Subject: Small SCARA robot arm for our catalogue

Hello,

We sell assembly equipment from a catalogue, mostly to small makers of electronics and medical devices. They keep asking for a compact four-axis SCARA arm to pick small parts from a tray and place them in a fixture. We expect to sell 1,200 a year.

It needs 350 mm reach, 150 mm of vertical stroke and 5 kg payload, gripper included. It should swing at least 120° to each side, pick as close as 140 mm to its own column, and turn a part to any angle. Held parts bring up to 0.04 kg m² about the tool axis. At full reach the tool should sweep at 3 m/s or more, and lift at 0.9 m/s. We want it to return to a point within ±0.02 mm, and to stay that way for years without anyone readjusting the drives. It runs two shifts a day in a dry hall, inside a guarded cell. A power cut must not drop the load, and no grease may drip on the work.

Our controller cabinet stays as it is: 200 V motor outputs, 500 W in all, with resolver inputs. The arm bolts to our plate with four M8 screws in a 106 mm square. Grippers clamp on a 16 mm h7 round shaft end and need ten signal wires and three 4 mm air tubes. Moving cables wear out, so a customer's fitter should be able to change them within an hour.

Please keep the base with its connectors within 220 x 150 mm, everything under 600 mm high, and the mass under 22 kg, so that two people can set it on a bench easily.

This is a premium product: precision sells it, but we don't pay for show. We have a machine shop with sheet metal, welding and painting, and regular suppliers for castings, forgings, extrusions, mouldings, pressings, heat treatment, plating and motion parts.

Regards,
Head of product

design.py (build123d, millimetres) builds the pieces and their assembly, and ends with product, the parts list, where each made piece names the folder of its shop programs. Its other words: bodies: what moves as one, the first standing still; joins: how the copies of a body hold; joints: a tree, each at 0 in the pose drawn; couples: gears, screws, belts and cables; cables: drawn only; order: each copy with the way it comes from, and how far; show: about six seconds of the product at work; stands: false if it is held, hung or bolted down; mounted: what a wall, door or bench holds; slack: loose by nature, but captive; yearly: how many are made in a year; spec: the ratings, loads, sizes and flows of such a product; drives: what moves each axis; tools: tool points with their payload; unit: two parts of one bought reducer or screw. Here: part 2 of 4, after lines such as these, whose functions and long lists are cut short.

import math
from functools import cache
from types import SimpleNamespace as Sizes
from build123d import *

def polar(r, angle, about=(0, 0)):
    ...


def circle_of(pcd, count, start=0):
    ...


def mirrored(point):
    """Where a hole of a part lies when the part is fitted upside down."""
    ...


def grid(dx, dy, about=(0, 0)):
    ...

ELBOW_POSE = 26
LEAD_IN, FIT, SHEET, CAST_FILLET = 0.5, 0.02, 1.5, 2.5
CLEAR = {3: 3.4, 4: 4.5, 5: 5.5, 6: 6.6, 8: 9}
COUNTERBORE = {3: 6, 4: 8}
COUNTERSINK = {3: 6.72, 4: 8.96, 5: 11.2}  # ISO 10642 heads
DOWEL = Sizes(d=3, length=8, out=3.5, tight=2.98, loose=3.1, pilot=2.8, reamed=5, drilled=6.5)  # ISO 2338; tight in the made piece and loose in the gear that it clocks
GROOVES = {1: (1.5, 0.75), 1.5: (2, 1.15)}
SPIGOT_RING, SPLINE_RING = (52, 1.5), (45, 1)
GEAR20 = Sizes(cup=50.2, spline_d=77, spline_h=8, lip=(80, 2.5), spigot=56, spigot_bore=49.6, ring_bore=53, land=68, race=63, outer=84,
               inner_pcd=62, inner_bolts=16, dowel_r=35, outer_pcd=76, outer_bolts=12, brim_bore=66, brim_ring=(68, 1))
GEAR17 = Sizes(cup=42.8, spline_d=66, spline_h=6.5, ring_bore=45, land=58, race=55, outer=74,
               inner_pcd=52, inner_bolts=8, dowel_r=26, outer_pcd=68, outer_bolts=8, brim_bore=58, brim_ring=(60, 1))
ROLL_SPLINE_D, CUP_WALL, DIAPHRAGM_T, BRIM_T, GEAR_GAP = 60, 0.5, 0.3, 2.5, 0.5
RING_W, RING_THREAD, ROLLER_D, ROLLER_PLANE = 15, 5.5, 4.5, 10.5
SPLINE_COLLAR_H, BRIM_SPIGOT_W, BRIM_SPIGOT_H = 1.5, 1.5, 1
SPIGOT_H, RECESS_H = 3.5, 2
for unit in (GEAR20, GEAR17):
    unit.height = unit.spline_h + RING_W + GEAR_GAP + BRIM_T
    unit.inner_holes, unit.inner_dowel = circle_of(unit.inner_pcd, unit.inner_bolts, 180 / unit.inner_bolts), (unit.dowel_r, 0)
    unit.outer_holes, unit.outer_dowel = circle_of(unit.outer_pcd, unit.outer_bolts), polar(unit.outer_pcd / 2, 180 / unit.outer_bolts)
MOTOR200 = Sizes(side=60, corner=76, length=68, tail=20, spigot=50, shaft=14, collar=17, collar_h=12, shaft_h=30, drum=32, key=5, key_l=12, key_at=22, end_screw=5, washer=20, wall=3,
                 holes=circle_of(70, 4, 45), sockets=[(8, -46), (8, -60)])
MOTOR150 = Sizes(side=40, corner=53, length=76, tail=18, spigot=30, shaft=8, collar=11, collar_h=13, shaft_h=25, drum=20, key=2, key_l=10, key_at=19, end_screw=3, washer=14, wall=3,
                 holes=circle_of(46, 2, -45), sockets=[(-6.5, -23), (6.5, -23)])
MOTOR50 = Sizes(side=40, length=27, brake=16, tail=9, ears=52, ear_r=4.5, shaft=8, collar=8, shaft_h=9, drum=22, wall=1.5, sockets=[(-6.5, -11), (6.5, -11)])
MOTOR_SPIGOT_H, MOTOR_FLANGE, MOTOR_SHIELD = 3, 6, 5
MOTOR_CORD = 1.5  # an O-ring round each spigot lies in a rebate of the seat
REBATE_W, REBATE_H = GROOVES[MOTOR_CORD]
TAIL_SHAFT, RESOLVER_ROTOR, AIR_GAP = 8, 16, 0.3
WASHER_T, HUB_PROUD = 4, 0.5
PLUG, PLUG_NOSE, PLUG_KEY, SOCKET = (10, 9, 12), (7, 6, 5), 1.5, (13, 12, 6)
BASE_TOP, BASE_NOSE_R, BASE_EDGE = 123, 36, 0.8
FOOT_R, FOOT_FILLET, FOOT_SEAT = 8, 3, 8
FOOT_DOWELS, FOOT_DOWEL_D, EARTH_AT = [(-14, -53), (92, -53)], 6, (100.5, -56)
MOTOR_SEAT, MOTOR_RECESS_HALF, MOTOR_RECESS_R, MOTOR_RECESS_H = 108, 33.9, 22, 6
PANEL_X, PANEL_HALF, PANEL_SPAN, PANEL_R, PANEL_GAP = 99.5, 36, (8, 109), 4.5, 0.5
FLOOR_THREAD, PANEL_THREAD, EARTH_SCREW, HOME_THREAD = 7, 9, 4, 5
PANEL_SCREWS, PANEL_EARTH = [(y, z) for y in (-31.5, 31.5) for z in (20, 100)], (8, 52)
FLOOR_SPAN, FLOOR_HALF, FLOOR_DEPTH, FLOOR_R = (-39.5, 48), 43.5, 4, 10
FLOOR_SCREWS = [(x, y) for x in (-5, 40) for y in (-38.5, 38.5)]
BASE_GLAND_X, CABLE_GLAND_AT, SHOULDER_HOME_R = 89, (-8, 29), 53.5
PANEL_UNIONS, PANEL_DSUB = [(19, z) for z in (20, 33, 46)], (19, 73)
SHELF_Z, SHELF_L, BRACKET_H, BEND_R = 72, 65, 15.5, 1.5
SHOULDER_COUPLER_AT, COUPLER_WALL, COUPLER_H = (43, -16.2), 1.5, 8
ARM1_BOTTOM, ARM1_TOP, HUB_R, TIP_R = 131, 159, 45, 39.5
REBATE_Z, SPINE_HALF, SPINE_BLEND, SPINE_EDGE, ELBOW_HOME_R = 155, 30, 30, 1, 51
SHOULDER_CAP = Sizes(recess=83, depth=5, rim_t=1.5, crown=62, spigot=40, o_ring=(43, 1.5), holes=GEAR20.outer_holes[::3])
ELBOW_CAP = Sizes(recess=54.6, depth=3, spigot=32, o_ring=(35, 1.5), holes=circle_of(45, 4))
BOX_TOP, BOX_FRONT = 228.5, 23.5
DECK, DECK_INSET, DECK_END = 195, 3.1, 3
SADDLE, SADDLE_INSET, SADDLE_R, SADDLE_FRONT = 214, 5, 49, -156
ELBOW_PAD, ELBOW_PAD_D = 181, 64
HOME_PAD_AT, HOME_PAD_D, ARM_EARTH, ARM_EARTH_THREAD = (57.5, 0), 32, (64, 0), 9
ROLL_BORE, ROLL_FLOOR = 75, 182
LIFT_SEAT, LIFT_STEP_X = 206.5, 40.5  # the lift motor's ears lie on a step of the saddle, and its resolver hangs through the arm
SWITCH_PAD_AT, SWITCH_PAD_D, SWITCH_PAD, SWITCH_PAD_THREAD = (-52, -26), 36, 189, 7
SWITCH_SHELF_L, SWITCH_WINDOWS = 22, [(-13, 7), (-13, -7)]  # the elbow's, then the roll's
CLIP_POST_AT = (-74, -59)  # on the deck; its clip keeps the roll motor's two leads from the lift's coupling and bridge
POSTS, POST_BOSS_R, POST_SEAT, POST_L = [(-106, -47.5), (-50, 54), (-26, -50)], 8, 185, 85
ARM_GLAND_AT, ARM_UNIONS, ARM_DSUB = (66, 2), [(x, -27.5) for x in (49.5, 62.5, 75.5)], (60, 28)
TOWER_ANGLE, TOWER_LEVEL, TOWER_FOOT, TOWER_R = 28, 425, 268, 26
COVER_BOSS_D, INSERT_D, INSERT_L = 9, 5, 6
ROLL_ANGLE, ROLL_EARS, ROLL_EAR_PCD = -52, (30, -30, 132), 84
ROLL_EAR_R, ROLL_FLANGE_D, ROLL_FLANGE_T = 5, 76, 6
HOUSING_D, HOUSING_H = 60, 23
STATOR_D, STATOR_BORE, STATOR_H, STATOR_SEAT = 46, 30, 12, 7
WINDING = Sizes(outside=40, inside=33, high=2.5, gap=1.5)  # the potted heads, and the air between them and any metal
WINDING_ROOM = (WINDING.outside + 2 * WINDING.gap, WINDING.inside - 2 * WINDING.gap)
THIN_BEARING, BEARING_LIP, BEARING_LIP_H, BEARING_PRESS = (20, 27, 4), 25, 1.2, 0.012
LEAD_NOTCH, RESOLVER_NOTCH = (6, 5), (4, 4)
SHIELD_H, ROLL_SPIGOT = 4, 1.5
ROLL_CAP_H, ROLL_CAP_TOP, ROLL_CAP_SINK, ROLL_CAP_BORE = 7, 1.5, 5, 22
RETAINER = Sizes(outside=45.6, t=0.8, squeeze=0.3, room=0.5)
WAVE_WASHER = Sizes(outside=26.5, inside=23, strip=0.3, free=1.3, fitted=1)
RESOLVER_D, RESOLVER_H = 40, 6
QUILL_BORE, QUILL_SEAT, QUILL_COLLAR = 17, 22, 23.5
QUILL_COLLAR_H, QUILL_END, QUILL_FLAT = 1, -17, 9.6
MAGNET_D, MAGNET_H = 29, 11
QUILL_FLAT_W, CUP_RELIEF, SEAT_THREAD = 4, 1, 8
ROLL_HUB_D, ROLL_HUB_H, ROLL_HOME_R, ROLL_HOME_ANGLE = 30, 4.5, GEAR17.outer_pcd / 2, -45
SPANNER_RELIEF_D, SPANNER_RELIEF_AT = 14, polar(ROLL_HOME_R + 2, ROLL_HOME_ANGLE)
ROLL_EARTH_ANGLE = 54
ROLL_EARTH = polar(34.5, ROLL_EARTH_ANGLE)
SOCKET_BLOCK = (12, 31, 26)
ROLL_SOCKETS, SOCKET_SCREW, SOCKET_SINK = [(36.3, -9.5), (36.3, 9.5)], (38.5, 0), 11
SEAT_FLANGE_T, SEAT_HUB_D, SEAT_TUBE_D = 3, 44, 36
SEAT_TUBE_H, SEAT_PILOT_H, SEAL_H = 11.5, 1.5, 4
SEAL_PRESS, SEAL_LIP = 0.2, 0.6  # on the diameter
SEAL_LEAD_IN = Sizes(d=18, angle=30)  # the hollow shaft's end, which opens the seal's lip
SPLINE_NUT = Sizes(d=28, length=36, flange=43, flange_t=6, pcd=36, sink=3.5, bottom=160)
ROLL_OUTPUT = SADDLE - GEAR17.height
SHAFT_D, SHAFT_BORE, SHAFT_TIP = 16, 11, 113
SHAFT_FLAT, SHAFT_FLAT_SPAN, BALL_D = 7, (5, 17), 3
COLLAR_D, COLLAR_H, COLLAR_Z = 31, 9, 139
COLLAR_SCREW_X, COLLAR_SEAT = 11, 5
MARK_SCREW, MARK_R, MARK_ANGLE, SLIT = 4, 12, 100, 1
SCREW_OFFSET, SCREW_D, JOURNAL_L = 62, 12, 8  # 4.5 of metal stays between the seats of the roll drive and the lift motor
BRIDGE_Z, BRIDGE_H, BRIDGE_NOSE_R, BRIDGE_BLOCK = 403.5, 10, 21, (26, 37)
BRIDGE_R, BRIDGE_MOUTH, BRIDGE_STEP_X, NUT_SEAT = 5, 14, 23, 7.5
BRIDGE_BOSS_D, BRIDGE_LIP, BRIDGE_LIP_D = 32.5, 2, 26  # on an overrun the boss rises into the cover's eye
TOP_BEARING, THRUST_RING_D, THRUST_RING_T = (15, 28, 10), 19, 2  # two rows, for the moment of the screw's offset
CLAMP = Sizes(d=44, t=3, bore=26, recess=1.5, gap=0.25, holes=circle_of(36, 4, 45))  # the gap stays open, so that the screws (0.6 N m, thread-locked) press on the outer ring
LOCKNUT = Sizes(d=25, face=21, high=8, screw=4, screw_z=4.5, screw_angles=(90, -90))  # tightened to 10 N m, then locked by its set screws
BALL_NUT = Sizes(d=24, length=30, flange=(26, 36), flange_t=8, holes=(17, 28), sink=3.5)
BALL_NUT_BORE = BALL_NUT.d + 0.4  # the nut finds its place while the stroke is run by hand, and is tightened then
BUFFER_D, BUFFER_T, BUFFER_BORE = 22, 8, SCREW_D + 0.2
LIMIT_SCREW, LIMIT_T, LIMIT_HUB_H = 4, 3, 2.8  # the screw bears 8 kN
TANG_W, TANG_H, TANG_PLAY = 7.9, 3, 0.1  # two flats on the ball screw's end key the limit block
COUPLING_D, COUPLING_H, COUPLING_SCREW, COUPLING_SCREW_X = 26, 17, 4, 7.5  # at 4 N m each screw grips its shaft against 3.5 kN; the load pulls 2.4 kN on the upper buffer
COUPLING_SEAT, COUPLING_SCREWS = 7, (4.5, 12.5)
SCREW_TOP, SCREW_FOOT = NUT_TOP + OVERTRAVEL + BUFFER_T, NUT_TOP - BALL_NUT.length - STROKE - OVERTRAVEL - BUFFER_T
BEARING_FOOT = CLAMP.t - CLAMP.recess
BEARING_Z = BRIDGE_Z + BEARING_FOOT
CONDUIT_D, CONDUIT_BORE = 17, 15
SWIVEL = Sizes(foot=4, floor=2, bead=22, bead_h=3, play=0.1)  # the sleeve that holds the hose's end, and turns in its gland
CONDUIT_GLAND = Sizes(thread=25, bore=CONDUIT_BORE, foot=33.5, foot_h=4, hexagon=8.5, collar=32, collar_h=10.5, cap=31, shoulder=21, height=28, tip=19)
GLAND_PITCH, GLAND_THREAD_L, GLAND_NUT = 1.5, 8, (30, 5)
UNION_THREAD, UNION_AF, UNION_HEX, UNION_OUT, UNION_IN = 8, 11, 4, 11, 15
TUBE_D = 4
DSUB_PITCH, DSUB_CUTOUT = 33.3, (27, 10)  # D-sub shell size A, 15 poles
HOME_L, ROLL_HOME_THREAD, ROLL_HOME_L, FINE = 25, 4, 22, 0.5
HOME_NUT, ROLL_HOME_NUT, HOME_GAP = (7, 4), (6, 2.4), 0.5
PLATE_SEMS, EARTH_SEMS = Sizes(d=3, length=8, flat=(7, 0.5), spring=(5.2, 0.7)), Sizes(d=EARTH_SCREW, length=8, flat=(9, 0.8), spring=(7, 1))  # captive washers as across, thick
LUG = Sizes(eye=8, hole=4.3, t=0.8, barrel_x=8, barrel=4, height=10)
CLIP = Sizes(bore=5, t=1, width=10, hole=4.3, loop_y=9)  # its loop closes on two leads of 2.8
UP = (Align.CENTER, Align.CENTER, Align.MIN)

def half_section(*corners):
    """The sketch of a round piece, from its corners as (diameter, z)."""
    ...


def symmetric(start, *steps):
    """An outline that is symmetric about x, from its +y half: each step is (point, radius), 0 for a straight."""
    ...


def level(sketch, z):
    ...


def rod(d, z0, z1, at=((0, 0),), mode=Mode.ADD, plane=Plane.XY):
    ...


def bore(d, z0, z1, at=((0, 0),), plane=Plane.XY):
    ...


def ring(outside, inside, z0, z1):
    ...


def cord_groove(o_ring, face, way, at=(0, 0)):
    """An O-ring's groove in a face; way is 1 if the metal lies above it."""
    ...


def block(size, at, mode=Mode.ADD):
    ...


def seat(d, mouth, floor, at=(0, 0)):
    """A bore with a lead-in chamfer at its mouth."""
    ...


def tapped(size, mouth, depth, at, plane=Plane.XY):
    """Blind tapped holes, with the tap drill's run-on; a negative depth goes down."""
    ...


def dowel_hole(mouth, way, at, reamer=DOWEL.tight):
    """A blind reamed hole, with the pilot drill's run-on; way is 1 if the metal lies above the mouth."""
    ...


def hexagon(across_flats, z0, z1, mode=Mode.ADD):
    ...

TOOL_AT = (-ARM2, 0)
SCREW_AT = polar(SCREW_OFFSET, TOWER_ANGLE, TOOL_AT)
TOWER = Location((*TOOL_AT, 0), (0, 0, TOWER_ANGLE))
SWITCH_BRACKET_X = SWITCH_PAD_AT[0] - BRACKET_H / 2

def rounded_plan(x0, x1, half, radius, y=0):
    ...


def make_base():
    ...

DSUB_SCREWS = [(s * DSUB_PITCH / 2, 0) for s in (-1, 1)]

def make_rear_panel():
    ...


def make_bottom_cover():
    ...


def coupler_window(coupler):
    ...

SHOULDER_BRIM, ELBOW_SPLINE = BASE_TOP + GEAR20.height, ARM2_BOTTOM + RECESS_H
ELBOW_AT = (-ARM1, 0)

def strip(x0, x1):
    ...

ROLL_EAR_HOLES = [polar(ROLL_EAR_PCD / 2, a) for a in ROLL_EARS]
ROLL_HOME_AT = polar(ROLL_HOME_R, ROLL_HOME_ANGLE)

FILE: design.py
LOWER_BEARING, WINDING_FLOOR = STATOR_SEAT - THIN_BEARING[2], STATOR_SEAT - WINDING.high - WINDING.gap
WASHER_SEAT, ROLL_CAP_Z = LOWER_BEARING - WAVE_WASHER.fitted, HOUSING_H + SHIELD_H
RETAINER_Z = ROLL_CAP_Z - ROLL_SPIGOT + RETAINER.squeeze - RETAINER.t
UPPER_BEARING, RESOLVER_Z = RETAINER_Z - THIN_BEARING[2], ROLL_CAP_Z + ROLL_CAP_H - ROLL_CAP_TOP - RESOLVER_H


def roll_flange_plan():
    def tangents(angle):
        spread = math.degrees(math.acos((ROLL_FLANGE_D / 2 - ROLL_EAR_R) / (ROLL_EAR_PCD / 2)))
        return [(polar(ROLL_FLANGE_D / 2, angle + s * spread), polar(ROLL_EAR_R, angle + s * spread, polar(ROLL_EAR_PCD / 2, angle))) for s in (-1, 1)]

    with BuildSketch() as plan:
        Circle(ROLL_FLANGE_D / 2)
        with Locations(*ROLL_EAR_HOLES):
            Circle(ROLL_EAR_R)
        for (a, b), (c, d) in map(tangents, ROLL_EARS):
            Polygon((0, 0), a, b, d, c, align=None)
        x, y = ROLL_EAR_HOLES[0]
        with Locations((x, 0)):
            Rectangle(2 * ROLL_EAR_R, 2 * y)
    return plan.sketch


def make_roll_housing():
    with BuildPart() as housing:
        extrude(roll_flange_plan(), ROLL_FLANGE_T, dir=(0, 0, 1))
        pilot, c = ROLL_BORE - 2 * FIT, 0.3
        revolve(half_section((0, -RECESS_H), (pilot - 2 * c, -RECESS_H), (pilot, c - RECESS_H), (pilot, 0), (0, 0)), Axis.Z)
        rod(HOUSING_D, 0, HOUSING_H)
        seat(ROLL_SPLINE_D, -RECESS_H, 0)
        bore(GEAR17.cup, 0, CUP_RELIEF)
        bore(BEARING_LIP, 0, WASHER_SEAT)
        seat(THIN_BEARING[1], STATOR_SEAT, WASHER_SEAT)
        seat(STATOR_D, HOUSING_H, STATOR_SEAT)
        add(ring(*WINDING_ROOM, WINDING_FLOOR, STATOR_SEAT), mode=Mode.SUBTRACT)
        block((HOUSING_D / 2, LEAD_NOTCH[0], LEAD_NOTCH[1]), (HOUSING_D / 2, 0, HOUSING_H - LEAD_NOTCH[1]), Mode.SUBTRACT)
        bore(CLEAR[3], 0, HOUSING_H, GEAR17.inner_holes)
        dowel_hole(0, 1, GEAR17.inner_dowel)
        bore(CLEAR[4], 0, ROLL_FLANGE_T, ROLL_EAR_HOLES)
        bore(ROLL_HOME_THREAD, -RECESS_H, ROLL_FLANGE_T, [ROLL_HOME_AT])
        bore(SPANNER_RELIEF_D, ROLL_FLANGE_T, HOUSING_H, [SPANNER_RELIEF_AT])  # for the home switch's locknut
        bore(3, -RECESS_H, ROLL_FLANGE_T, [SOCKET_SCREW])
        bore(EARTH_SCREW, -RECESS_H, ROLL_FLANGE_T, [ROLL_EARTH])
    return housing.part


def spigot_section(height):
    """The outside of end shield or cap, from the top down to the spigot's end; z = 0 is its seat."""
    spigot, c = STATOR_D - 2 * FIT, LEAD_IN
    return [(HOUSING_D - 2 * c, height), (HOUSING_D, height - c), (HOUSING_D, 0), (spigot, 0), (spigot, c - ROLL_SPIGOT), (spigot - 2 * c, -ROLL_SPIGOT)]


SHIELD_SEAT, SHIELD_FLOOR = UPPER_BEARING - HOUSING_H, RETAINER_Z - RETAINER.room - HOUSING_H
SHIELD_END = SHIELD_SEAT - BEARING_LIP_H


def shield_bore_section():
    """From the top down: the cap's recess, the bearing's seat and its lip."""
    c, seat_d = LEAD_IN, THIN_BEARING[1]
    return [(STATOR_D + 2 * c, SHIELD_H), (STATOR_D, SHIELD_H - c), (STATOR_D, SHIELD_FLOOR), (seat_d + 2 * c, SHIELD_FLOOR), (seat_d, SHIELD_FLOOR - c),
            (seat_d, SHIELD_SEAT), (BEARING_LIP, SHIELD_SEAT), (BEARING_LIP, SHIELD_END)]


def make_end_shield():
    """Carries the fixed bearing, and lies as an earthed wall between the 200 V winding and the resolver."""
    room, boss = WINDING_ROOM
    with BuildPart() as shield:
        revolve(half_section(*spigot_section(SHIELD_H), (room, -ROLL_SPIGOT), (room, 0), (boss, 0), (boss, SHIELD_END), *shield_bore_section()[::-1]), Axis.Z)
        block((HOUSING_D - room, LEAD_NOTCH[0], ROLL_SPIGOT), (STATOR_D / 2 + 1, 0, -ROLL_SPIGOT), Mode.SUBTRACT)  # for the winding's lead
        bore(CLEAR[3], 0, SHIELD_H, GEAR17.inner_holes)
    return shield.part


def make_bearing_retainer():
    """A spring plate: the cap's spigot dishes its rim. It is drawn flat."""
    with BuildPart() as plate:
        rod(RETAINER.outside, 0, RETAINER.t)
        bore(BEARING_LIP, 0, RETAINER.t)
    return plate.part


def cap_bore_section():
    """From the spigot's end up: the resolver's seat and the hole for the shaft."""
    floor, c = ROLL_CAP_H - ROLL_CAP_TOP, LEAD_IN
    return [(RESOLVER_D + 2 * c, -ROLL_SPIGOT), (RESOLVER_D, c - ROLL_SPIGOT), (RESOLVER_D, floor), (ROLL_CAP_BORE, floor), (ROLL_CAP_BORE, ROLL_CAP_H)]


def make_roll_cap():
    with BuildPart() as cap:
        revolve(half_section(*spigot_section(ROLL_CAP_H), *cap_bore_section()), Axis.Z)
        block((HOUSING_D / 2, RESOLVER_NOTCH[0], ROLL_SPIGOT + RESOLVER_NOTCH[1]), (HOUSING_D / 2, 0, -ROLL_SPIGOT), Mode.SUBTRACT)  # for the resolver's lead
        bore(CLEAR[3], 0, ROLL_CAP_H, GEAR17.inner_holes)
        bore(COUNTERBORE[3], ROLL_CAP_H - ROLL_CAP_SINK, ROLL_CAP_H, GEAR17.inner_holes)
    return cap.part


QUILL_TOP, ROLL_SET_SCREW_Z = RESOLVER_Z + RESOLVER_H + 0.5, -GEAR17.spline_h - ROLL_HUB_H / 2
QUILL_JOURNALS = (THIN_BEARING[0], THIN_BEARING[0] + BEARING_PRESS)  # the upper one is m5


def quill_section(stock=0):
    """The outside of the hollow rotor shaft, from its lower end up, with stock on the journals."""
    c, collar_top, (lower, upper) = 0.3, STATOR_SEAT + QUILL_COLLAR_H, (d + stock for d in QUILL_JOURNALS)
    cone = (lower - SEAL_LEAD_IN.d) / 2 / math.tan(math.radians(SEAL_LEAD_IN.angle))
    return [(SEAL_LEAD_IN.d, QUILL_END), (lower, QUILL_END + cone), (lower, STATOR_SEAT), (QUILL_COLLAR, STATOR_SEAT), (QUILL_COLLAR, collar_top),
            (QUILL_SEAT, collar_top), (QUILL_SEAT, UPPER_BEARING - c), (QUILL_SEAT - 2 * c, UPPER_BEARING), (upper, UPPER_BEARING),
            (upper, QUILL_TOP - c), (upper - 2 * c, QUILL_TOP)]


def make_hollow_shaft():
    with BuildPart() as shaft:
        revolve(half_section(*quill_section(), (QUILL_BORE, QUILL_TOP), (QUILL_BORE, QUILL_END)), Axis.Z)
        block((2, QUILL_SEAT, QUILL_FLAT_W), (QUILL_FLAT + 1, 0, ROLL_SET_SCREW_Z - QUILL_FLAT_W / 2), Mode.SUBTRACT)  # for the wave generator's set screw
    return shaft.part


SEAT_BOTTOM = SPLINE_NUT.bottom + SPLINE_NUT.flange_t - ROLL_OUTPUT
SPLINE_NUT_SCREWS = circle_of(SPLINE_NUT.pcd, 4, 45)


def nut_seat_section():
    """The outside of the nut seat, from its lower end up; z = 0 lies on the flexspline's brim."""
    c, pilot = LEAD_IN, GEAR17.brim_bore - 2 * FIT
    return [(SEAT_HUB_D - 2 * c, SEAT_BOTTOM), (SEAT_HUB_D, SEAT_BOTTOM + c), (SEAT_HUB_D, -SEAT_FLANGE_T), (GEAR17.outer, -SEAT_FLANGE_T), (GEAR17.outer, 0),
            (pilot, 0), (pilot, SEAT_PILOT_H - c), (pilot - 2 * c, SEAT_PILOT_H), (SEAT_TUBE_D, SEAT_PILOT_H), (SEAT_TUBE_D, SEAT_TUBE_H - c), (SEAT_TUBE_D - 2 * c, SEAT_TUBE_H)]


def make_nut_seat():
    with BuildPart() as holder:
        revolve(half_section(*nut_seat_section(), (0, SEAT_TUBE_H), (0, SEAT_BOTTOM)), Axis.Z)
        seat(SPLINE_NUT.d, SEAT_BOTTOM, 0)
        seat(SPLINE_NUT.d, SEAT_TUBE_H, 0)
        bore(CLEAR[3], -SEAT_FLANGE_T, 0, GEAR17.outer_holes)
        bore(DOWEL.tight, -SEAT_FLANGE_T, 0, [mirrored(GEAR17.outer_dowel)])
        tapped(3, SEAT_BOTTOM, SEAT_THREAD, SPLINE_NUT_SCREWS)
    return holder.part


# ---------------------------------------------------------------- Lift drive
BALL_NUT_SCREWS = grid(*BALL_NUT.holes, (SCREW_OFFSET, 0))
BEARING_TOP, NOSE_Z = BEARING_FOOT + TOP_BEARING[2], CLAMP.t + CLAMP.gap
BOSS_TOP, NUT_STEP_X = BEARING_TOP + BRIDGE_LIP, SCREW_OFFSET - BALL_NUT.flange[0] / 2 - 1


def bridge_plan():
    end, half = SCREW_OFFSET + BRIDGE_BLOCK[0] / 2, BRIDGE_BLOCK[1] / 2
    with BuildSketch() as plan:
        add(symmetric((-BRIDGE_NOSE_R, 0), ((0, BRIDGE_NOSE_R), BRIDGE_NOSE_R), ((end - BRIDGE_BLOCK[0], half), 0), ((end, half), 0), ((end, 0), 0)))
        fillet(plan.vertices().group_by(Axis.X)[-1], BRIDGE_R)
    return plan.sketch


def make_bridge():
    with BuildPart() as bridge:
        extrude(bridge_plan(), BRIDGE_H, dir=(0, 0, 1))
        # Nose: the bearing goes in from below, against a lip
        rod(BRIDGE_BOSS_D, BRIDGE_H, BOSS_TOP)
        extrude(strip(-2 * BRIDGE_NOSE_R, BRIDGE_STEP_X), NOSE_Z, mode=Mode.SUBTRACT)
        bore(BRIDGE_LIP_D, NOSE_Z, BOSS_TOP)
        seat(TOP_BEARING[1], NOSE_Z, BEARING_TOP)
        bore(3, NOSE_Z, BRIDGE_H, CLAMP.holes)
        # Fork: the ball nut's flange lies on a step
        extrude(level(strip(NUT_STEP_X, 2 * SCREW_OFFSET), NUT_SEAT), BRIDGE_H - NUT_SEAT, mode=Mode.SUBTRACT)
        seat(BALL_NUT_BORE, NUT_SEAT, 0, (SCREW_OFFSET, 0))
        block((BALL_NUT_BORE, BRIDGE_MOUTH, NUT_SEAT), (SCREW_OFFSET + BALL_NUT_BORE / 2, 0, 0), Mode.SUBTRACT)
        bore(3, 0, NUT_SEAT, BALL_NUT_SCREWS)
    return bridge.part


def clamp_section():
    """The clamp plate's rim, and its bore with the recess for the bearing, both from the bridge's side."""
    c, recess = 0.3, TOP_BEARING[1] + 0.1
    return (tube_section(CLAMP.d, CLAMP.bore, CLAMP.t, c)[0],
            [(recess + 2 * c, 0), (recess, c), (recess, CLAMP.recess), (CLAMP.bore, CLAMP.recess), (CLAMP.bore, CLAMP.t)])


def make_clamp_plate():
    """Presses the bearing's outer ring onto the bridge's lip, so that the tool shaft has no end play."""
    rim, hole = clamp_section()
    with BuildPart() as plate:
        revolve(half_section(*rim, *hole[::-1]), Axis.Z)
        with Locations(*[(x, y, CLAMP.t) for x, y in CLAMP.holes]):
            CounterSinkHole(CLEAR[3] / 2, COUNTERSINK[3] / 2, counter_sink_angle=90)
    return plate.part


def make_thrust_ring():
    """Its sharp bore takes the whole of the shaft's step, and its face gives the bearing a full shoulder."""
    with BuildPart() as thrust:
        rod(THRUST_RING_D, 0, THRUST_RING_T)
        bore(TOP_BEARING[0] + FIT, 0, THRUST_RING_T)
    return thrust.part


def tube_section(outside, inside, height, c=LEAD_IN):
    return ([(outside - 2 * c, 0), (outside, c), (outside, height - c), (outside - 2 * c, height)],
            [(inside + 2 * c, height), (inside, height - c), (inside, c), (inside + 2 * c, 0)])


def clamp_ring(outside, inside, height, screw_x, seat_y, levels, size=3):
    """A ring slit along +x, which screws from +y draw shut: one in a counterbore, or several on a step."""
    with BuildPart() as ring:
        revolve(half_section(*sum(tube_section(outside, inside, height), [])), Axis.Z)
        block((outside / 2, SLIT, height), (outside / 4 + 1, 0, 0), Mode.SUBTRACT)
        holes = [(screw_x, z) for z in levels]
        bore(size, 0, outside / 2, holes, Plane.XZ)
        bore(CLEAR[size], 0, -seat_y, holes, Plane.XZ)
        if len(levels) == 1:
            bore(COUNTERBORE[size], -seat_y, -outside / 2, holes, Plane.XZ)
        else:
            block((outside, outside, height), (screw_x - COUNTERBORE[size] / 2 + outside / 2, seat_y + outside / 2, 0), Mode.SUBTRACT)
    return ring.part


def make_coupling():
    return clamp_ring(COUPLING_D, MOTOR50.shaft, COUPLING_H, COUPLING_SCREW_X, COUPLING_SEAT, COUPLING_SCREWS, COUPLING_SCREW)


MARK_AT = polar(MARK_R, MARK_ANGLE)


def make_stop_collar():
    """The tool's clamp is pushed up against it; its upright screw marks the roll's zero."""
    with BuildPart() as collar:
        add(clamp_ring(COLLAR_D, SHAFT_D, COLLAR_H, COLLAR_SCREW_X, COLLAR_SEAT, [COLLAR_H / 2]))
        bore(MARK_SCREW, 0, COLLAR_H, [MARK_AT])
    return collar.part


def washer_section(outside, screw, thick):
    head, hole = COUNTERSINK[screw], CLEAR[screw]
    return tube_section(outside, hole, thick, 0.3)[0], [(head, thick), (hole, thick - (head - hole) / 2), (hole, 0)]


def end_washer(outside, screw, thick=WASHER_T):
    with BuildPart() as washer:
        revolve(half_section(*sum(washer_section(outside, screw, thick), [])), Axis.Z)
    return washer.part


def make_shoulder_washer():
    return end_washer(MOTOR200.washer, MOTOR200.end_screw)


def make_elbow_washer():
    return end_washer(MOTOR150.washer, MOTOR150.end_screw)


def make_limit_block():
    """Backs the upper buffer. Its slotted hub lies over the ball screw's flats, so that the nut's drag can't undo its screw; z = 0 is its seat."""
    with BuildPart() as limit:
        add(end_washer(BUFFER_D, LIMIT_SCREW, LIMIT_T))
        rod(SCREW_D, -LIMIT_HUB_H, 0)
        block((TANG_W + TANG_PLAY, SCREW_D, LIMIT_HUB_H), (0, 0, -LIMIT_HUB_H), Mode.SUBTRACT)
    return limit.part


def make_buffer():
    with BuildPart() as buffer:
        rod(BUFFER_D, 0, BUFFER_T)
        bore(BUFFER_BORE, 0, BUFFER_T)
    return buffer.part


# ---------------------------------------------------------------- Bought: gears and bearings
def race(d, z0, z1, depth):
    """A running face with the rolling elements' track, from below."""
    middle = (z0 + z1) / 2
    return [(d, z0), (d, middle - depth), (d + 2 * depth, middle), (d, middle + depth), (d, z1)]


def make_circular_spline(gear, outside):
    teeth = gear.cup + 0.2
    with BuildPart() as spline:
        revolve(half_section(*tube_section(outside, teeth, gear.spline_h, 0.3)[0], (teeth, gear.spline_h), (teeth, 0)), Axis.Z)
        add(ring(gear.ring_bore, teeth, gear.spline_h, gear.spline_h + SPLINE_COLLAR_H))
        if gear is GEAR20:
            add(ring(gear.lip[0], teeth, 0, gear.lip[1]))
            add(ring(gear.spigot - FIT, gear.spigot_bore, REBATE_H - SPIGOT_H, 0))
            add(ring(SPIGOT_RING[0], gear.spigot_bore, 0.05 - SPIGOT_H, 0))  # the O-ring clings round this nose
        else:
            cord_groove(SPLINE_RING, 0, 1)
        bore(CLEAR[3], 0, gear.spline_h, gear.inner_holes)
        seat(DOWEL.loose, 0, DOWEL.out + 1, gear.inner_dowel)
    return spline.part


def make_flexspline(gear, grooved=True):
    under, bore_d, spigot = gear.height - BRIM_T, gear.cup - 2 * CUP_WALL, gear.brim_bore + 2 * BRIM_SPIGOT_W
    nose, skin = under - BRIM_SPIGOT_H + 0.1, under + DIAPHRAGM_T
    with BuildPart() as cup:
        revolve(half_section((bore_d, GEAR_GAP), (gear.cup, GEAR_GAP), (gear.cup, under), (gear.brim_bore, under), (gear.brim_bore, nose), (spigot, nose), (spigot, under),
                             (gear.outer - FIT, under), (gear.outer - FIT, gear.height), (gear.brim_bore, gear.height), (gear.brim_bore, skin), (bore_d, skin)), Axis.Z)
        bore(CLEAR[3], under, gear.height, gear.outer_holes)
        seat(DOWEL.loose, gear.height, under, gear.outer_dowel)
        if grooved:
            cord_groove(gear.brim_ring, gear.height, -1)
    return cup.part


def wave_cam(gear):
    """The cam with its thin ball bearing."""
    outside, z0, z1 = gear.cup - 2 * CUP_WALL - 0.1, GEAR_GAP, gear.spline_h - GEAR_GAP
    with BuildPart() as cam:
        rod(outside, z0, z1)
        for z in (z0, z1 - 1):
            add(ring(outside - 3, outside - 9, z, z + 1), mode=Mode.SUBTRACT)
    return cam.part


def make_wave_generator(gear, motor, flange_z):
    z0, z1 = flange_z + motor.collar_h, flange_z + motor.shaft_h + HUB_PROUD
    with BuildPart() as generator:
        add(wave_cam(gear))
        rod(motor.washer + 4, z0, z1)
        seat(motor.shaft, z0, z1)
        block((motor.shaft / 2 + 0.4 * motor.key + 0.2, motor.key, z1 - z0), ((motor.shaft / 2 + 0.4 * motor.key + 0.2) / 2, 0, z0), Mode.SUBTRACT)
    return generator.part


def make_roll_wave_generator():
    with BuildPart() as generator:
        add(wave_cam(GEAR17))
        rod(ROLL_HUB_D, GEAR_GAP, GEAR17.spline_h + ROLL_HUB_H)
        rod(QUILL_SEAT, -LOWER_BEARING, GEAR_GAP)
        bore(THIN_BEARING[0], -LOWER_BEARING, GEAR17.spline_h + ROLL_HUB_H)
        bore(3, 0, ROLL_HUB_D, [(0, -ROLL_SET_SCREW_Z)], Plane.YZ)
    return generator.part


def roller_track(gear, play=0):
    """The face between the two rings, from the circular spline's side: the seal's land, then the V of the raceway."""
    step, middle, half = gear.spline_h + RING_THREAD + 0.5 + 2 * play, gear.spline_h + ROLLER_PLANE, ROLLER_D / math.sqrt(2)
    return [(gear.land + play, step), (gear.race + play, step), (gear.race + play, middle - half), (gear.race + play + 2 * half, middle), (gear.race + play, middle + half)]


def make_inner_ring(gear):
    """The crossed rollers are drawn as one with it"""
    z0, z1 = gear.spline_h, gear.spline_h + RING_W
    with BuildPart() as inner:
        revolve(half_section((gear.land, z0), *roller_track(gear), (gear.race, z1), (gear.ring_bore, z1), (gear.ring_bore, z0)), Axis.Z)
        bore(3, z0, z0 + RING_THREAD, gear.inner_holes)
    return inner.part

def make_outer_ring(gear):
    z0, z1, play = gear.spline_h + 2 * GEAR_GAP, gear.height - BRIM_T, 0.1
    with BuildPart() as outer:
        revolve(half_section((gear.land + play, z0), *roller_track(gear, play), (gear.race + play, z1), (gear.outer - FIT, z1), (gear.outer - FIT, z0)), Axis.Z)
        bore(gear.brim_bore + 2 * BRIM_SPIGOT_W, z1 - BRIM_SPIGOT_H, z1)
        bore(3, z0, z1, gear.outer_holes)
        bore(DOWEL.loose, gear.height - DOWEL.out - 1, z1, [gear.outer_dowel])
    return outer.part


def make_bearing_inner(inside, outside, width):
    with BuildPart() as inner:
        revolve(half_section(*race(inside + 0.32 * (outside - inside), 0, width, 0.6), (inside, width), (inside, 0)), Axis.Z)
    return inner.part


def make_bearing_outer(inside, outside, width):
    land = outside - 0.32 * (outside - inside)
    with BuildPart() as outer:
        revolve(half_section((land, 0), (land, 0.3), *race(inside + 0.32 * (outside - inside) + 0.1, 0.3, width - 0.3, 0.6), (land, width - 0.3), (land, width),
                             (outside, width), (outside, 0)), Axis.Z)
    return outer.part


def make_o_ring(inside, cord):
    with BuildPart() as seal:
        Torus((inside + cord) / 2, cord / 2)
    return seal.part


def make_oil_seal():
    inside, outside = THIN_BEARING[0] - SEAL_LIP, SPLINE_NUT.d + SEAL_PRESS
    with BuildPart() as seal:
        revolve(half_section((outside, 0), (outside, SEAL_H), (outside - 2, SEAL_H), (outside - 2, 1), (inside + 3, 1), (inside + 2, SEAL_H - 0.5),
                             (inside, SEAL_H - 1), (inside, SEAL_H - 1.5), (inside + 1.5, 0)), Axis.Z)
    return seal.part


def make_wave_washer():
    """Lies under the roll rotor's floating bearing, and preloads both; drawn at its free height."""
    washer = WAVE_WASHER
    quarter, rise = (washer.outside + washer.inside) / 8, washer.free - washer.strip
    wave = [(k * quarter, rise * (k % 2)) for k in range(-3, 4)]
    with BuildPart() as spring:
        with BuildSketch(Plane.XZ):
            with BuildLine():
                under = Spline(*wave, tangents=[(1, 0)] * len(wave))
                over = Spline(*[(x, z + washer.strip) for x, z in wave], tangents=[(1, 0)] * len(wave))
                Line(under @ 0, over @ 0)
                Line(under @ 1, over @ 1)
            make_face()
        extrude(amount=washer.outside, both=True)
        add(ring(washer.outside, washer.inside, -1, washer.free + 1), mode=Mode.INTERSECT)
    return spring.part


def locknut_screw_planes():
    return [Plane((0, 0, LOCKNUT.screw_z), z_dir=(*polar(1, angle), 0)) for angle in LOCKNUT.screw_angles]


def make_locknut():
    """Its face is relieved, and touches the inner ring only. The brass pads under its set screws aren't drawn"""
    relief = 1.2
    with BuildPart() as nut:
        revolve(half_section((TOP_BEARING[0], 0), (LOCKNUT.face, 0), (LOCKNUT.d, relief), (LOCKNUT.d, LOCKNUT.high), (TOP_BEARING[0], LOCKNUT.high)), Axis.Z)
        with PolarLocations(LOCKNUT.d / 2, 4, 45):
            Box(4, 3, LOCKNUT.high, align=UP, mode=Mode.SUBTRACT)
        for plane in locknut_screw_planes():
            bore(LOCKNUT.screw, 0, LOCKNUT.d, plane=plane)
    return nut.part


# ---------------------------------------------------------------- Bought: ball spline and ball screw
BALL_TRACKS = [(0, s * (SHAFT_D / 2 + 0.5)) for s in (-1, 1)]
SHAFT_TOP = BEARING_Z + TOP_BEARING[2] + LOCKNUT.high


def make_spline_shaft():
    shoulder, top, c = BEARING_Z - THRUST_RING_T - SHAFT_TIP, SHAFT_TOP - SHAFT_TIP, LEAD_IN
    with BuildPart() as shaft:
        revolve(half_section((SHAFT_BORE, 0), (SHAFT_D - 2 * c, 0), (SHAFT_D, c), (SHAFT_D, shoulder), (TOP_BEARING[0], shoulder),
                             (TOP_BEARING[0], top - c), (TOP_BEARING[0] - 2 * c, top), (SHAFT_BORE, top)), Axis.Z)
        bore(BALL_D, 0, shoulder - 3, BALL_TRACKS)
        block((2, SHAFT_D, SHAFT_FLAT_SPAN[1] - SHAFT_FLAT_SPAN[0]), (SHAFT_FLAT + 1, 0, SHAFT_FLAT_SPAN[0]), Mode.SUBTRACT)
    return shaft.part


def make_spline_nut():
    nut = SPLINE_NUT
    with BuildPart() as sleeve:
        rod(nut.flange, 0, nut.flange_t)
        rod(nut.d - FIT, 0, nut.length)
        bore(SHAFT_D + 0.08, 0, nut.length)
        rod(BALL_D - 0.08, 2, nut.length - 2, BALL_TRACKS)  # the two rows of balls
        bore(CLEAR[3], 0, nut.flange_t, SPLINE_NUT_SCREWS)
        bore(COUNTERBORE[3], 0, nut.sink, SPLINE_NUT_SCREWS)
    return sleeve.part


def make_ball_screw():
    top = SCREW_TOP - SCREW_FOOT
    with BuildPart() as screw:
        revolve(half_section((0, -JOURNAL_L), (MOTOR50.shaft - 1, -JOURNAL_L), (MOTOR50.shaft, LEAD_IN - JOURNAL_L), (MOTOR50.shaft, 0), (SCREW_D, 0), (SCREW_D, top), (0, top)), Axis.Z)
        for side in (-1, 1):
            block((SCREW_D, SCREW_D, TANG_H), (side * (TANG_W + SCREW_D) / 2, 0, top - TANG_H), Mode.SUBTRACT)
        bore(LIMIT_SCREW, top - 10, top)
    return screw.part


def make_ball_nut():
    nut = BALL_NUT
    with BuildPart() as body:
        extrude(rounded_plan(-nut.flange[0] / 2, nut.flange[0] / 2, nut.flange[1] / 2, 4), nut.flange_t)
        rod(nut.d - FIT, nut.flange_t - nut.length, 0)
        bore(SCREW_D + 0.1, -nut.length, nut.flange_t)
        bore(CLEAR[3], 0, nut.flange_t, grid(*nut.holes))
        bore(COUNTERBORE[3], nut.flange_t - nut.sink, nut.flange_t, grid(*nut.holes))
    return body.part


# ---------------------------------------------------------------- Bought: motors
def plug_nose(key_side, plane, mode=Mode.ADD, nose=PLUG_NOSE):
    """The keyed nose of a plug, or its room in the socket: power and signal plugs have the key on opposite sides."""
    grip = 2 * FIT if mode is Mode.ADD else 0
    with Locations(plane):
        block((nose[0] + grip, *nose[1:]), (0, 0, -nose[2]), mode)
        block((PLUG_KEY, PLUG_KEY, nose[2]), (key_side * (nose[0] / 2 - PLUG_KEY), nose[1] / 2, -nose[2]), mode)


def make_plug(key_side):
    with BuildPart() as plug:
        block(PLUG, (0, 0, 0))
        fillet(plug.edges().filter_by(Axis.Z), 1.5)
        plug_nose(key_side, Plane.XY)
    return plug.part


def socket_planes(motor):
    return [Plane((motor.side / 2 + SOCKET[2], y, z), x_dir=(0, 1, 0), z_dir=(1, 0, 0)) for y, z in motor.sockets]


def hollow_case(motor):
    """Adds the two sockets, and takes out the stator's room and the bearing bores."""
    for key_side, plane in zip((1, -1), socket_planes(motor)):
        with Locations(plane):
            block((*SOCKET[:2], 2 * SOCKET[2]), (0, 0, -2 * SOCKET[2]))
        plug_nose(key_side, plane, Mode.SUBTRACT)
    bore(motor.side - 2 * motor.wall, MOTOR_SHIELD - motor.length, -MOTOR_SHIELD)
    bore(motor.collar + 0.06, -MOTOR_SHIELD, MOTOR_SPIGOT_H)
    bore(TAIL_SHAFT + 0.06, -motor.length, 0)


def make_motor_case(motor):
    with BuildPart() as case:
        block((motor.side, motor.side, motor.length), (0, 0, -motor.length))
        rod(motor.corner, -motor.length, 0, mode=Mode.INTERSECT)
        rod(motor.spigot - FIT, 0, MOTOR_SPIGOT_H)
        chamfer(case.edges().sort_by(Axis.Z)[-1], LEAD_IN)
        hollow_case(motor)
        bore(9, -motor.length, -MOTOR_FLANGE, circle_of(2 * math.hypot(*motor.holes[0]) + 1, 4, 45))
        bore(CLEAR[4], -MOTOR_FLANGE, 0, motor.holes)
    return case.part


def make_lift_motor_case():
    motor = MOTOR50
    with BuildPart() as case:
        rod(motor.side - FIT, -motor.length, 0)
        with BuildSketch():
            SlotCenterToCenter(motor.ears, 2 * motor.ear_r, rotation=TOWER_ANGLE + 90)
        extrude(amount=-MOTOR_FLANGE)
        bore(CLEAR[4], -MOTOR_FLANGE, 0, circle_of(motor.ears, 2, TOWER_ANGLE + 90))
        hollow_case(motor)
    return case.part


def wound_stator(outside, inside, z0, z1, overhang):
    """A laminated core with the windings' heads at both ends."""
    with BuildPart() as stator:
        add(ring(outside, inside, z0 + overhang, z1 - overhang))
        add(ring(outside - 3, inside + 2, z0, z1))
    return stator.part


def make_motor_stator(motor):
    return wound_stator(motor.side - 2 * motor.wall, motor.drum + 2 * AIR_GAP, MOTOR_SHIELD + 1 - motor.length, -MOTOR_SHIELD - 1, motor.length // 12)


def resolver_top(motor):
    return -motor.length - getattr(motor, "brake", 0)


def make_motor_rotor(motor):
    front, rear, end = -MOTOR_SHIELD - 0.05, MOTOR_SHIELD + 0.05 - motor.length, resolver_top(motor) - motor.tail + 2.5
    with BuildPart() as rotor:
        revolve(half_section((0, motor.shaft_h), (motor.shaft - 1, motor.shaft_h), (motor.shaft, motor.shaft_h - LEAD_IN), (motor.shaft, end), (0, end)) if motor is MOTOR50 else
                half_section((0, motor.shaft_h), (motor.shaft - 1, motor.shaft_h), (motor.shaft, motor.shaft_h - LEAD_IN), (motor.shaft, motor.collar_h), (motor.collar, motor.collar_h),
                             (motor.collar, front), (TAIL_SHAFT, front), (TAIL_SHAFT, end), (0, end)), Axis.Z)
        rod(motor.collar + 4, rear, front)
        rod(motor.drum, rear + 3, front - 3)
        rod(RESOLVER_ROTOR, end, end + 5)
        if motor is MOTOR50:
            rod(motor.side - 12, resolver_top(motor) + 2.2, resolver_top(motor) + 3.8)  # the brake's friction disc
        else:
            add(make_key(motor), mode=Mode.SUBTRACT)
            bore(motor.end_screw, motor.shaft_h - 2.5 * motor.end_screw - 1, motor.shaft_h)
    return rotor.part


def make_key(motor):
    with BuildPart() as key:
        with BuildSketch(Plane.YZ.offset(motor.shaft / 2 - 0.6 * motor.key)):
            with Locations((0, motor.key_at)):
                SlotOverall(motor.key_l, motor.key, rotation=90)
        extrude(amount=motor.key)
    return key.part


def make_motor_resolver(motor):
    top = resolver_top(motor)
    with BuildPart() as cap:
        rod(0.82 * motor.side, top - motor.tail, top)
        chamfer(cap.edges().sort_by(Axis.Z)[0], 1.5)
        bore(RESOLVER_ROTOR + 2 * AIR_GAP, top - motor.tail + 1.5, top)
    return cap.part


def make_lift_brake():
    motor, foot = MOTOR50, resolver_top(MOTOR50)
    with BuildPart() as brake:
        add(ring(motor.side - 1, TAIL_SHAFT + 1, foot, -motor.length))
        bore(motor.side - 11, foot + 2, foot + 4)
    return brake.part


def make_roll_stator():
    with BuildPart() as stator:
        add(ring(STATOR_D - 2 * FIT, STATOR_BORE, 0, STATOR_H))
        add(ring(WINDING.outside, WINDING.inside, -WINDING.high, STATOR_H + WINDING.high))
    return stator.part


def make_roll_magnets():
    return ring(MAGNET_D, QUILL_SEAT + 2 * FIT, 0, MAGNET_H)


def make_resolver_stator():
    return ring(RESOLVER_D - 2 * FIT, MAGNET_D, 0, RESOLVER_H)


def make_resolver_rotor():
    """Its hub stands on the fixed bearing's inner ring."""
    inside = THIN_BEARING[0] + 2 * FIT
    with BuildPart() as rotor:
        add(ring(MAGNET_D - 2 * AIR_GAP, inside, 0.5, RESOLVER_H - 0.5))
        add(ring(QUILL_SEAT, inside, RETAINER_Z - RESOLVER_Z, 0.5))
    return rotor.part


def roll_socket_planes():
    return [Plane((x, y, SOCKET_BLOCK[2])) for x, y in ROLL_SOCKETS]


def make_roll_sockets():
    with BuildPart() as sockets:
        block(SOCKET_BLOCK, (ROLL_SOCKETS[0][0], 0, 0))
        for key_side, plane in zip((1, -1), roll_socket_planes()):
            plug_nose(key_side, plane, Mode.SUBTRACT)
        bore(CLEAR[3], 0, SOCKET_BLOCK[2], [SOCKET_SCREW])
        bore(COUNTERBORE[3], SOCKET_BLOCK[2] - SOCKET_SINK, SOCKET_BLOCK[2], [SOCKET_SCREW])
    return sockets.part


# ---------------------------------------------------------------- Bought: fittings and fasteners
def poles(coupler, z0, z1):
    with Locations((0, 0, z0)), GridLocations(coupler.pitch, coupler.pitch, coupler.poles // 2, 2):
        Box(0.6 * coupler.pitch, 0.6 * coupler.pitch, z1 - z0, align=UP, mode=Mode.SUBTRACT)


def make_coupler_socket(coupler):
    """Snaps into the bracket from above, and opens downward; z = 0 is the shelf's top."""
    length, width = coupler_window(coupler)
    with BuildPart() as socket:
        block((length - 0.2, width - 0.2, 2 * COUPLER_H), (0, 0, -COUPLER_H))
        block((length + 3, width + 2, 1.5), (0, 0, 0))
        with BuildSketch(Plane.XZ):
            w, z = length / 2, -SHEET - 0.05
            Polygon((-w - 0.4, z), (-w + 0.1, z - 3), (w - 0.1, z - 3), (w + 0.4, z), align=None)
        extrude(amount=1.5, both=True)
        plug_nose(coupler.key_side, Plane((0, 0, -COUPLER_H), x_dir=(1, 0, 0), z_dir=(0, 0, -1)), Mode.SUBTRACT, coupler.nose)
    return socket.part


def make_coupler_plug(coupler):
    with BuildPart() as plug:
        block((coupler.nose[0] + 1, coupler.nose[1] + 2, PLUG[2]), (0, 0, 0))
        plug_nose(coupler.key_side, Plane.XY, nose=coupler.nose)
        poles(coupler, -coupler.nose[2], 0)
    return plug.part


def make_gland(gland):
    """A round foot under the body's hexagon, and a collar under the cap's hexagon and cone."""
    with BuildPart() as body:
        neck = gland.hexagon + 0.7
        revolve(half_section((gland.bore, -GLAND_THREAD_L), (gland.thread, -GLAND_THREAD_L), (gland.thread, 0), (gland.foot, 0), (gland.foot, gland.foot_h),
                             (gland.foot - 1.5, gland.hexagon - 0.8), (gland.cap - 2, gland.hexagon), (gland.cap - 2, neck), (gland.collar, neck), (gland.collar, gland.collar_h),
                             (gland.cap - 0.5, gland.collar_h + 0.5), (gland.cap - 0.5, gland.shoulder), (gland.tip + 3, gland.height - 2), (gland.tip, gland.height - 1.5),
                             (gland.tip, gland.height), (gland.bore, gland.height)), Axis.Z)
        for across, z0, z1 in ((gland.foot, gland.foot_h, neck), (gland.cap, gland.collar_h + 0.5, gland.height)):
            with BuildSketch(Plane.XY.offset(z0)):
                Circle(gland.foot)
                RegularPolygon(round(0.9 * across) / 2, 6, major_radius=False, mode=Mode.SUBTRACT)
            extrude(amount=z1 - z0, mode=Mode.SUBTRACT)
    return body.part


def swivel_section(play=0):
    """The swivel's outside from its lower end up: a bead keeps it in the gland."""
    foot, bead, sleeve = SWIVEL.foot - play / 2, SWIVEL.bead + play, CONDUIT_GLAND.tip + play
    neck = SWIVEL.foot + SWIVEL.bead_h + play / 2
    return [(bead, foot), (bead, neck), (sleeve, neck), (sleeve, CONDUIT_GLAND.height)]


def make_conduit_gland():
    with BuildPart() as body:
        add(make_gland(CONDUIT_GLAND))
        room = swivel_section(SWIVEL.play)
        revolve(half_section((0, room[0][1]), *room, (0, CONDUIT_GLAND.height)), Axis.Z, mode=Mode.SUBTRACT)
    return body.part


HOSE_END = SWIVEL.foot + SWIVEL.floor


def make_conduit_swivel():
    with BuildPart() as sleeve:
        revolve(half_section(*swivel_section(), (CONDUIT_D, CONDUIT_GLAND.height), (CONDUIT_D, HOSE_END), (CONDUIT_BORE, HOSE_END), (CONDUIT_BORE, SWIVEL.foot)), Axis.Z)
    return sleeve.part


def make_nut(thread, across_flats, height):
    with BuildPart() as nut:
        hexagon(across_flats, 0, height)
        bore(thread, 0, height)
    return nut.part


def make_air_union():
    with BuildPart() as union:
        hexagon(UNION_AF, 0, UNION_HEX)
        rod(UNION_THREAD, -UNION_IN, 0)
        bore(TUBE_D, -UNION_IN, UNION_HEX)
        add(make_union_body(), mode=Mode.SUBTRACT)
    return union.part


def make_union_body():
    with BuildPart() as body:
        rod(UNION_AF - 2, UNION_HEX, UNION_OUT - 1)
        rod(UNION_THREAD - 1.5, UNION_HEX - 1, UNION_HEX)
        rod(UNION_THREAD, UNION_HEX - 2, UNION_HEX - 1)  # the bead that the brass is crimped over
        bore(TUBE_D, 0, UNION_OUT)
        bore(TUBE_D + 1.6, UNION_OUT - 5, UNION_OUT)
        bore(TUBE_D + 3, UNION_OUT - 5, UNION_OUT - 3)
    return body.part


def make_release_button():
    with BuildPart() as button:
        rod(TUBE_D + 2.8, UNION_OUT - 4, UNION_OUT - 3)
        rod(TUBE_D + 1.5, UNION_OUT - 4, UNION_OUT + 1)
        rod(UNION_AF - 2, UNION_OUT + 0.5, UNION_OUT + 2.5)
        bore(TUBE_D, 0, UNION_OUT + 3)
    return button.part


def make_user_socket():
    """D-sub socket, mounted from behind; z = 0 is the panel's outer face."""
    with BuildPart() as socket:
        extrude(level(rounded_plan(-19.6, 19.6, 6.25, 1), -SHEET - 1), 1)
        block((DSUB_CUTOUT[0], DSUB_CUTOUT[1], 7), (0, 0, -SHEET - 8))
        rod(5.5, -SHEET - 5, -SHEET, DSUB_SCREWS)
        with BuildSketch(Plane.XY.offset(-SHEET)) as shell:
            Trapezoid(25.5, 8, 80)
            fillet(shell.vertices(), 2)
        extrude(amount=6)
        bore(3, -SHEET - 5, 0, DSUB_SCREWS)
        bore(1.1, 1, 5, [(2.74 * (k - 3.5), -1.42) for k in range(8)] + [(2.74 * (k - 3), 1.42) for k in range(7)])
    return socket.part


def make_spacer(thread, across_flats, length, stud, depth):
    """A hexagon spacer with a stud below z = 0 and a thread in its far end."""
    with BuildPart() as spacer:
        hexagon(across_flats, 0, length)
        rod(thread, -stud, 0)
        bore(thread, length - depth, length)
    return spacer.part


def make_post():
    return make_spacer(4, 7, POST_L, INSERT_L, 10)


def make_barrel_switch(thread, length):
    """z = 0 is the sensing face."""
    with BuildPart() as switch:
        rod(thread, 0, length)
    return switch.part


def make_earth_lug():
    """A ring lug with its barrel bent upright."""
    with BuildPart() as lug:
        rod(LUG.eye, 0, LUG.t)
        block((LUG.barrel_x, LUG.barrel, LUG.t), (LUG.barrel_x / 2, 0, 0))
        rod(LUG.barrel, 0, LUG.height, [(LUG.barrel_x, 0)])
        bore(LUG.barrel - 2 * LUG.t, LUG.height / 2, LUG.height, [(LUG.barrel_x, 0)])
        bore(LUG.hole, 0, LUG.t)
    return lug.part


CLIP_LOOP = (CLIP.loop_y, CLIP.t + CLIP.bore / 2)  # in y and z, from the screw's axis and the clip's underside


def make_cable_clip():
    """A P-clip, screwed shut: its two ends lie on each other under the screw."""
    with BuildPart() as clip:
        rod(CLIP.width, 0, 2 * CLIP.t)
        block((CLIP.width, CLIP.loop_y, 2 * CLIP.t), (0, CLIP.loop_y / 2, 0))
        rod(CLIP.bore + 2 * CLIP.t, -CLIP.width / 2, CLIP.width / 2, [CLIP_LOOP], plane=Plane.YZ)
        bore(CLIP.bore, -CLIP.width / 2, CLIP.width / 2, [CLIP_LOOP], Plane.YZ)
        bore(CLIP.hole, 0, 2 * CLIP.t)
    return clip.part


def make_toothed_washer():
    with BuildPart() as washer:
        add(ring(LUG.eye, LUG.hole, 0, LUG.t))
        with PolarLocations(LUG.eye / 2, 8):
            Box(2, 1, LUG.t, align=UP, mode=Mode.SUBTRACT)
    return washer.part


HEADS = {"ISO4762": {3: (5.5, 3, 2.5), 4: (7, 4, 3), 6: (10, 6, 5), 8: (13, 8, 6)}, "ISO7380": {3: (5.7, 1.65, 2), 4: (7.6, 2.2, 2.5)}, "ISO7045": {3: (5.6, 2.4, 3), 4: (8, 3.1, 4)},
         "ISO10642": {d: (head, 0, key) for (d, head), key in zip(COUNTERSINK.items(), (2, 2.5, 3))}, "ISO4026": {3: (3, 0, 1.5), 4: (4, 0, 2)}}  # across, high, key


@cache
def make_screw(name):
    standard, size = name.split(" M")
    d, length = map(int, size.split("x"))
    across, high, key = HEADS[standard][d]
    shank = [(0, -length), (0.78 * d, -length), (d, 0.11 * d - length)]
    head = {"ISO4762": [(d, 0), (across, 0), (across, 0.9 * high), (0.9 * across, high)], "ISO10642": [(d, (d - across) / 2), (across, 0)], "ISO4026": [(d, 0)],
            "ISO7380": [(d, 0), (across, 0), (across, 0.15 * high), (0.85 * across, 0.6 * high), (0.5 * across, high)],
            "ISO7045": [(d, 0), (across, 0), (across, 0.45 * high), (0.85 * across, 0.8 * high), (0.6 * across, high)]}[standard]
    with BuildPart() as screw:
        revolve(half_section(*shank, *head, (0, high)), Axis.Z)
        if standard == "ISO7045":
            block((key, 0.8, 1.5), (0, 0, high - 1.5), Mode.SUBTRACT)
            block((0.8, key, 1.5), (0, 0, high - 1.5), Mode.SUBTRACT)
        else:
            hexagon(key, high - (0.55 * high or 0.45 * d), high, Mode.SUBTRACT)
    return screw.part


def make_sems_screw(sems):
    """A pan head screw with its captive flat washer and spring washer; z = 0 is the flat washer's underside."""
    with BuildPart() as screw:
        add(make_screw(f"ISO7045 M{sems.d}x{sems.length}").moved(Location((0, 0, sems.flat[1] + sems.spring[1]))))
        rod(sems.flat[0], 0, sems.flat[1])
        rod(sems.spring[0], sems.flat[1], sems.flat[1] + sems.spring[1])
    return screw.part


def make_dowel():
    with BuildPart() as dowel:
        rod(DOWEL.d, 0, DOWEL.length)
        chamfer(dowel.edges().filter_by(GeomType.CIRCLE), 0.3)
    return dowel.part


# ---------------------------------------------------------------- Places
def at(point=(0, 0), z=0, turn=0):
    return Location((*point, z), (0, 0, turn))


FLIP = Location((0, 0, 0), (180, 0, 0))
FORE = at(ELBOW_AT, 0, ELBOW_POSE)
PANEL = Plane.YZ.offset(PANEL_X + SHEET).location
PLATE = FORE * at(z=BOX_TOP + SHEET)
SHOULDER_GEAR, SHOULDER_MOTOR = at(z=BASE_TOP), at(z=MOTOR_SEAT)
ELBOW_GEAR, ELBOW_OUTPUT, ELBOW_MOTOR = FORE * at(z=ELBOW_SPLINE) * FLIP, at(ELBOW_AT, ELBOW_SPLINE) * FLIP, FORE * at(z=ELBOW_PAD, turn=180) * FLIP  # its sockets look forward, clear of the harness plate
TOOL = FORE * at(TOOL_AT, 0, ROLL_ANGLE)
ROLL, ROLL_GEAR = TOOL * at(z=SADDLE), TOOL * at(z=SADDLE) * FLIP
LIFT_MOTOR, LIFT = FORE * at(SCREW_AT, LIFT_SEAT + MOTOR_FLANGE), FORE * at(SCREW_AT, 0, TOWER_ANGLE)
BRIDGE = FORE * TOWER * at(z=BRIDGE_Z)
COUPLING, COLLAR = FORE * at(SCREW_AT, SCREW_FOOT - COUPLING_H, -90), TOOL * at(z=COLLAR_Z, turn=180)
SIDEWAYS = Location((0, 0, 0), (-90, 0, 0))
MOTORS = [(SHOULDER_MOTOR, MOTOR200), (ELBOW_MOTOR, MOTOR150), (LIFT_MOTOR, MOTOR50)]
POWER_PLUGS, RESOLVER_PLUGS = ([place * socket_planes(motor)[k].location for place, motor in MOTORS] + [ROLL * at(z=ROLL_FLANGE_T) * roll_socket_planes()[k].location] for k in (0, 1))
UNIONS = [PLATE * at(p, 0, 30) for p in ARM_UNIONS] + [PANEL * at(p) for p in PANEL_UNIONS]
USER_SOCKETS = [PLATE * at(ARM_DSUB), PANEL * at(PANEL_DSUB, 0, 90)]
EARTH_LUGS = [PANEL * at(PANEL_EARTH, -SHEET, 90) * FLIP, FORE * at(ARM_EARTH, ELBOW_PAD, 90), ROLL * at(ROLL_EARTH, ROLL_FLANGE_T, ROLL_EARTH_ANGLE - 90)]
CONDUIT_GLANDS = [at((BASE_GLAND_X, 0), BASE_TOP, 30), PLATE * at(ARM_GLAND_AT)]
SWITCH_BRACKET = FORE * Plane((SWITCH_BRACKET_X, SWITCH_PAD_AT[1], SWITCH_PAD), x_dir=(0, 0, -1), z_dir=(1, 0, 0)).location
SWITCH_SOCKETS = [at(SHOULDER_COUPLER_AT, SHELF_Z), *(SWITCH_BRACKET * at(p) * FLIP for p in SWITCH_WINDOWS)]  # shoulder, elbow, roll
SWITCH_PLUGS = [socket * at(z=-COUPLER_H) * FLIP for socket in SWITCH_SOCKETS]
CABLE_CLIP = FORE * at(CLIP_POST_AT, DECK + POST_L)
ROLL_TARGET_L = 22
HOME_SWITCHES = [at((SHOULDER_HOME_R, 0), ARM1_BOTTOM - HEADS["ISO4762"][3][1] - HOME_GAP) * FLIP, FORE * at((ELBOW_HOME_R, 0), ARM1_TOP + HEADS["ISO4762"][4][1] + HOME_GAP)]
ROLL_SWITCH = TOOL * at(ROLL_HOME_AT, ROLL_OUTPUT - SEAT_FLANGE_T + ROLL_TARGET_L + HOME_GAP)
ROLL_OUTPUT_BOLTS = sorted(GEAR17.outer_holes, key=lambda p: math.dist(p, ROLL_HOME_AT))  # the first is the home target
DOWELS = [place * at(p, z) for fixed, output, gear in ((SHOULDER_GEAR, SHOULDER_GEAR, GEAR20), (ELBOW_GEAR, ELBOW_OUTPUT, GEAR17), (ROLL_GEAR, ROLL_GEAR, GEAR17))
          for place, p, z in ((fixed, gear.inner_dowel, DOWEL.out - DOWEL.length), (output, gear.outer_dowel, gear.height - DOWEL.out))]

# Socket head screws are of class 12.9; those in the gears, on the shafts and in the stops go in with thread-locker.
SCREWS = {
    "Shoulder motor screw": "ISO4762 M4x14", "Shoulder spline screw": "ISO10642 M3x25", "Shoulder output screw": "ISO4762 M3x20", "Shoulder shaft screw": "ISO10642 M5x12",
    "Elbow motor screw": "ISO4762 M4x12", "Elbow spline screw": "ISO4762 M3x25", "Elbow output screw": "ISO4762 M3x20", "Elbow shaft screw": "ISO10642 M3x10",
    "Elbow cap screw": "ISO10642 M3x8", "Stop bolt": "ISO4762 M6x16", "Elbow stop bolt": "ISO4762 M8x25", "Spare screw": "ISO4762 M4x8",
    "Shoulder target screw": "ISO4762 M3x6", "Elbow target screw": "ISO4762 M4x8", "Roll target screw": f"ISO4762 M3x{ROLL_TARGET_L}",
    "Roll spline screw": "ISO4762 M3x40", "Roll output screw": "ISO4762 M3x12", "Roll set screw": "ISO4026 M3x5", "Drive screw": "ISO4762 M4x14",
    "Spline nut screw": "ISO4762 M3x8", "Socket screw": "ISO4762 M3x20", "Ball nut screw": "ISO4762 M3x12", "Limit screw": "ISO10642 M4x12",
    "Clamp screw": "ISO4762 M3x10", "Mark screw": "ISO4762 M4x8", "Cover screw": "ISO4762 M4x16", "Clamp plate screw": "ISO10642 M3x10", "Locknut screw": "ISO4026 M4x5",
    "Coupling screw": "ISO4762 M4x14", "Gland plate screw": "ISO10642 M3x16", "Panel screw": "ISO7380 M4x8", "Bracket screw": "ISO7380 M3x6", "Bottom screw": "ISO7380 M3x6",
    "Earth stud": "ISO7380 M4x8", "Arm earth screw": "ISO4762 M4x8", "Clip screw": "ISO7380 M4x8",
}
O_RINGS = {
    "Shoulder motor O-ring": (MOTOR200.spigot, MOTOR_CORD), "Shoulder spline O-ring": SPIGOT_RING, "Shoulder brim O-ring": GEAR20.brim_ring, "Shoulder cap O-ring": SHOULDER_CAP.o_ring,
    "Elbow motor O-ring": (MOTOR150.spigot, MOTOR_CORD), "Elbow cap O-ring": ELBOW_CAP.o_ring, "Spline O-ring": SPLINE_RING, "Brim O-ring": GEAR17.brim_ring,
}


def screws(name, place, points=((0, 0),), z=0, way=Location()):
    return [place * at(p, z) * way * make_screw(SCREWS[name]) for p in points]


def sealing(name, place, face=0, way=1):
    """An O-ring in its groove; way is 1 if the groove lies above the face."""
    return place * at(z=face + way * GROOVES[O_RINGS[name][1]][1] / 2) * make_o_ring(*O_RINGS[name])


def copies(piece, places):
    return [place * piece for place in places]


if __name__ == "__main__":
    assembly = Compound(children=[
        at() * make_base(),  # Base-1
        PANEL * at(z=-SHEET) * make_rear_panel(),  # Rear panel-1
        *screws("Panel screw", PANEL, PANEL_SCREWS),  # Panel screw
        at(z=FLOOR_DEPTH - SHEET) * make_bottom_cover(),  # Bottom cover-1
        *screws("Bottom screw", at(), FLOOR_SCREWS, FLOOR_DEPTH - SHEET, FLIP),  # Bottom screw
        at(EARTH_AT, FOOT_SEAT) * make_sems_screw(EARTH_SEMS),  # Earth screw-1
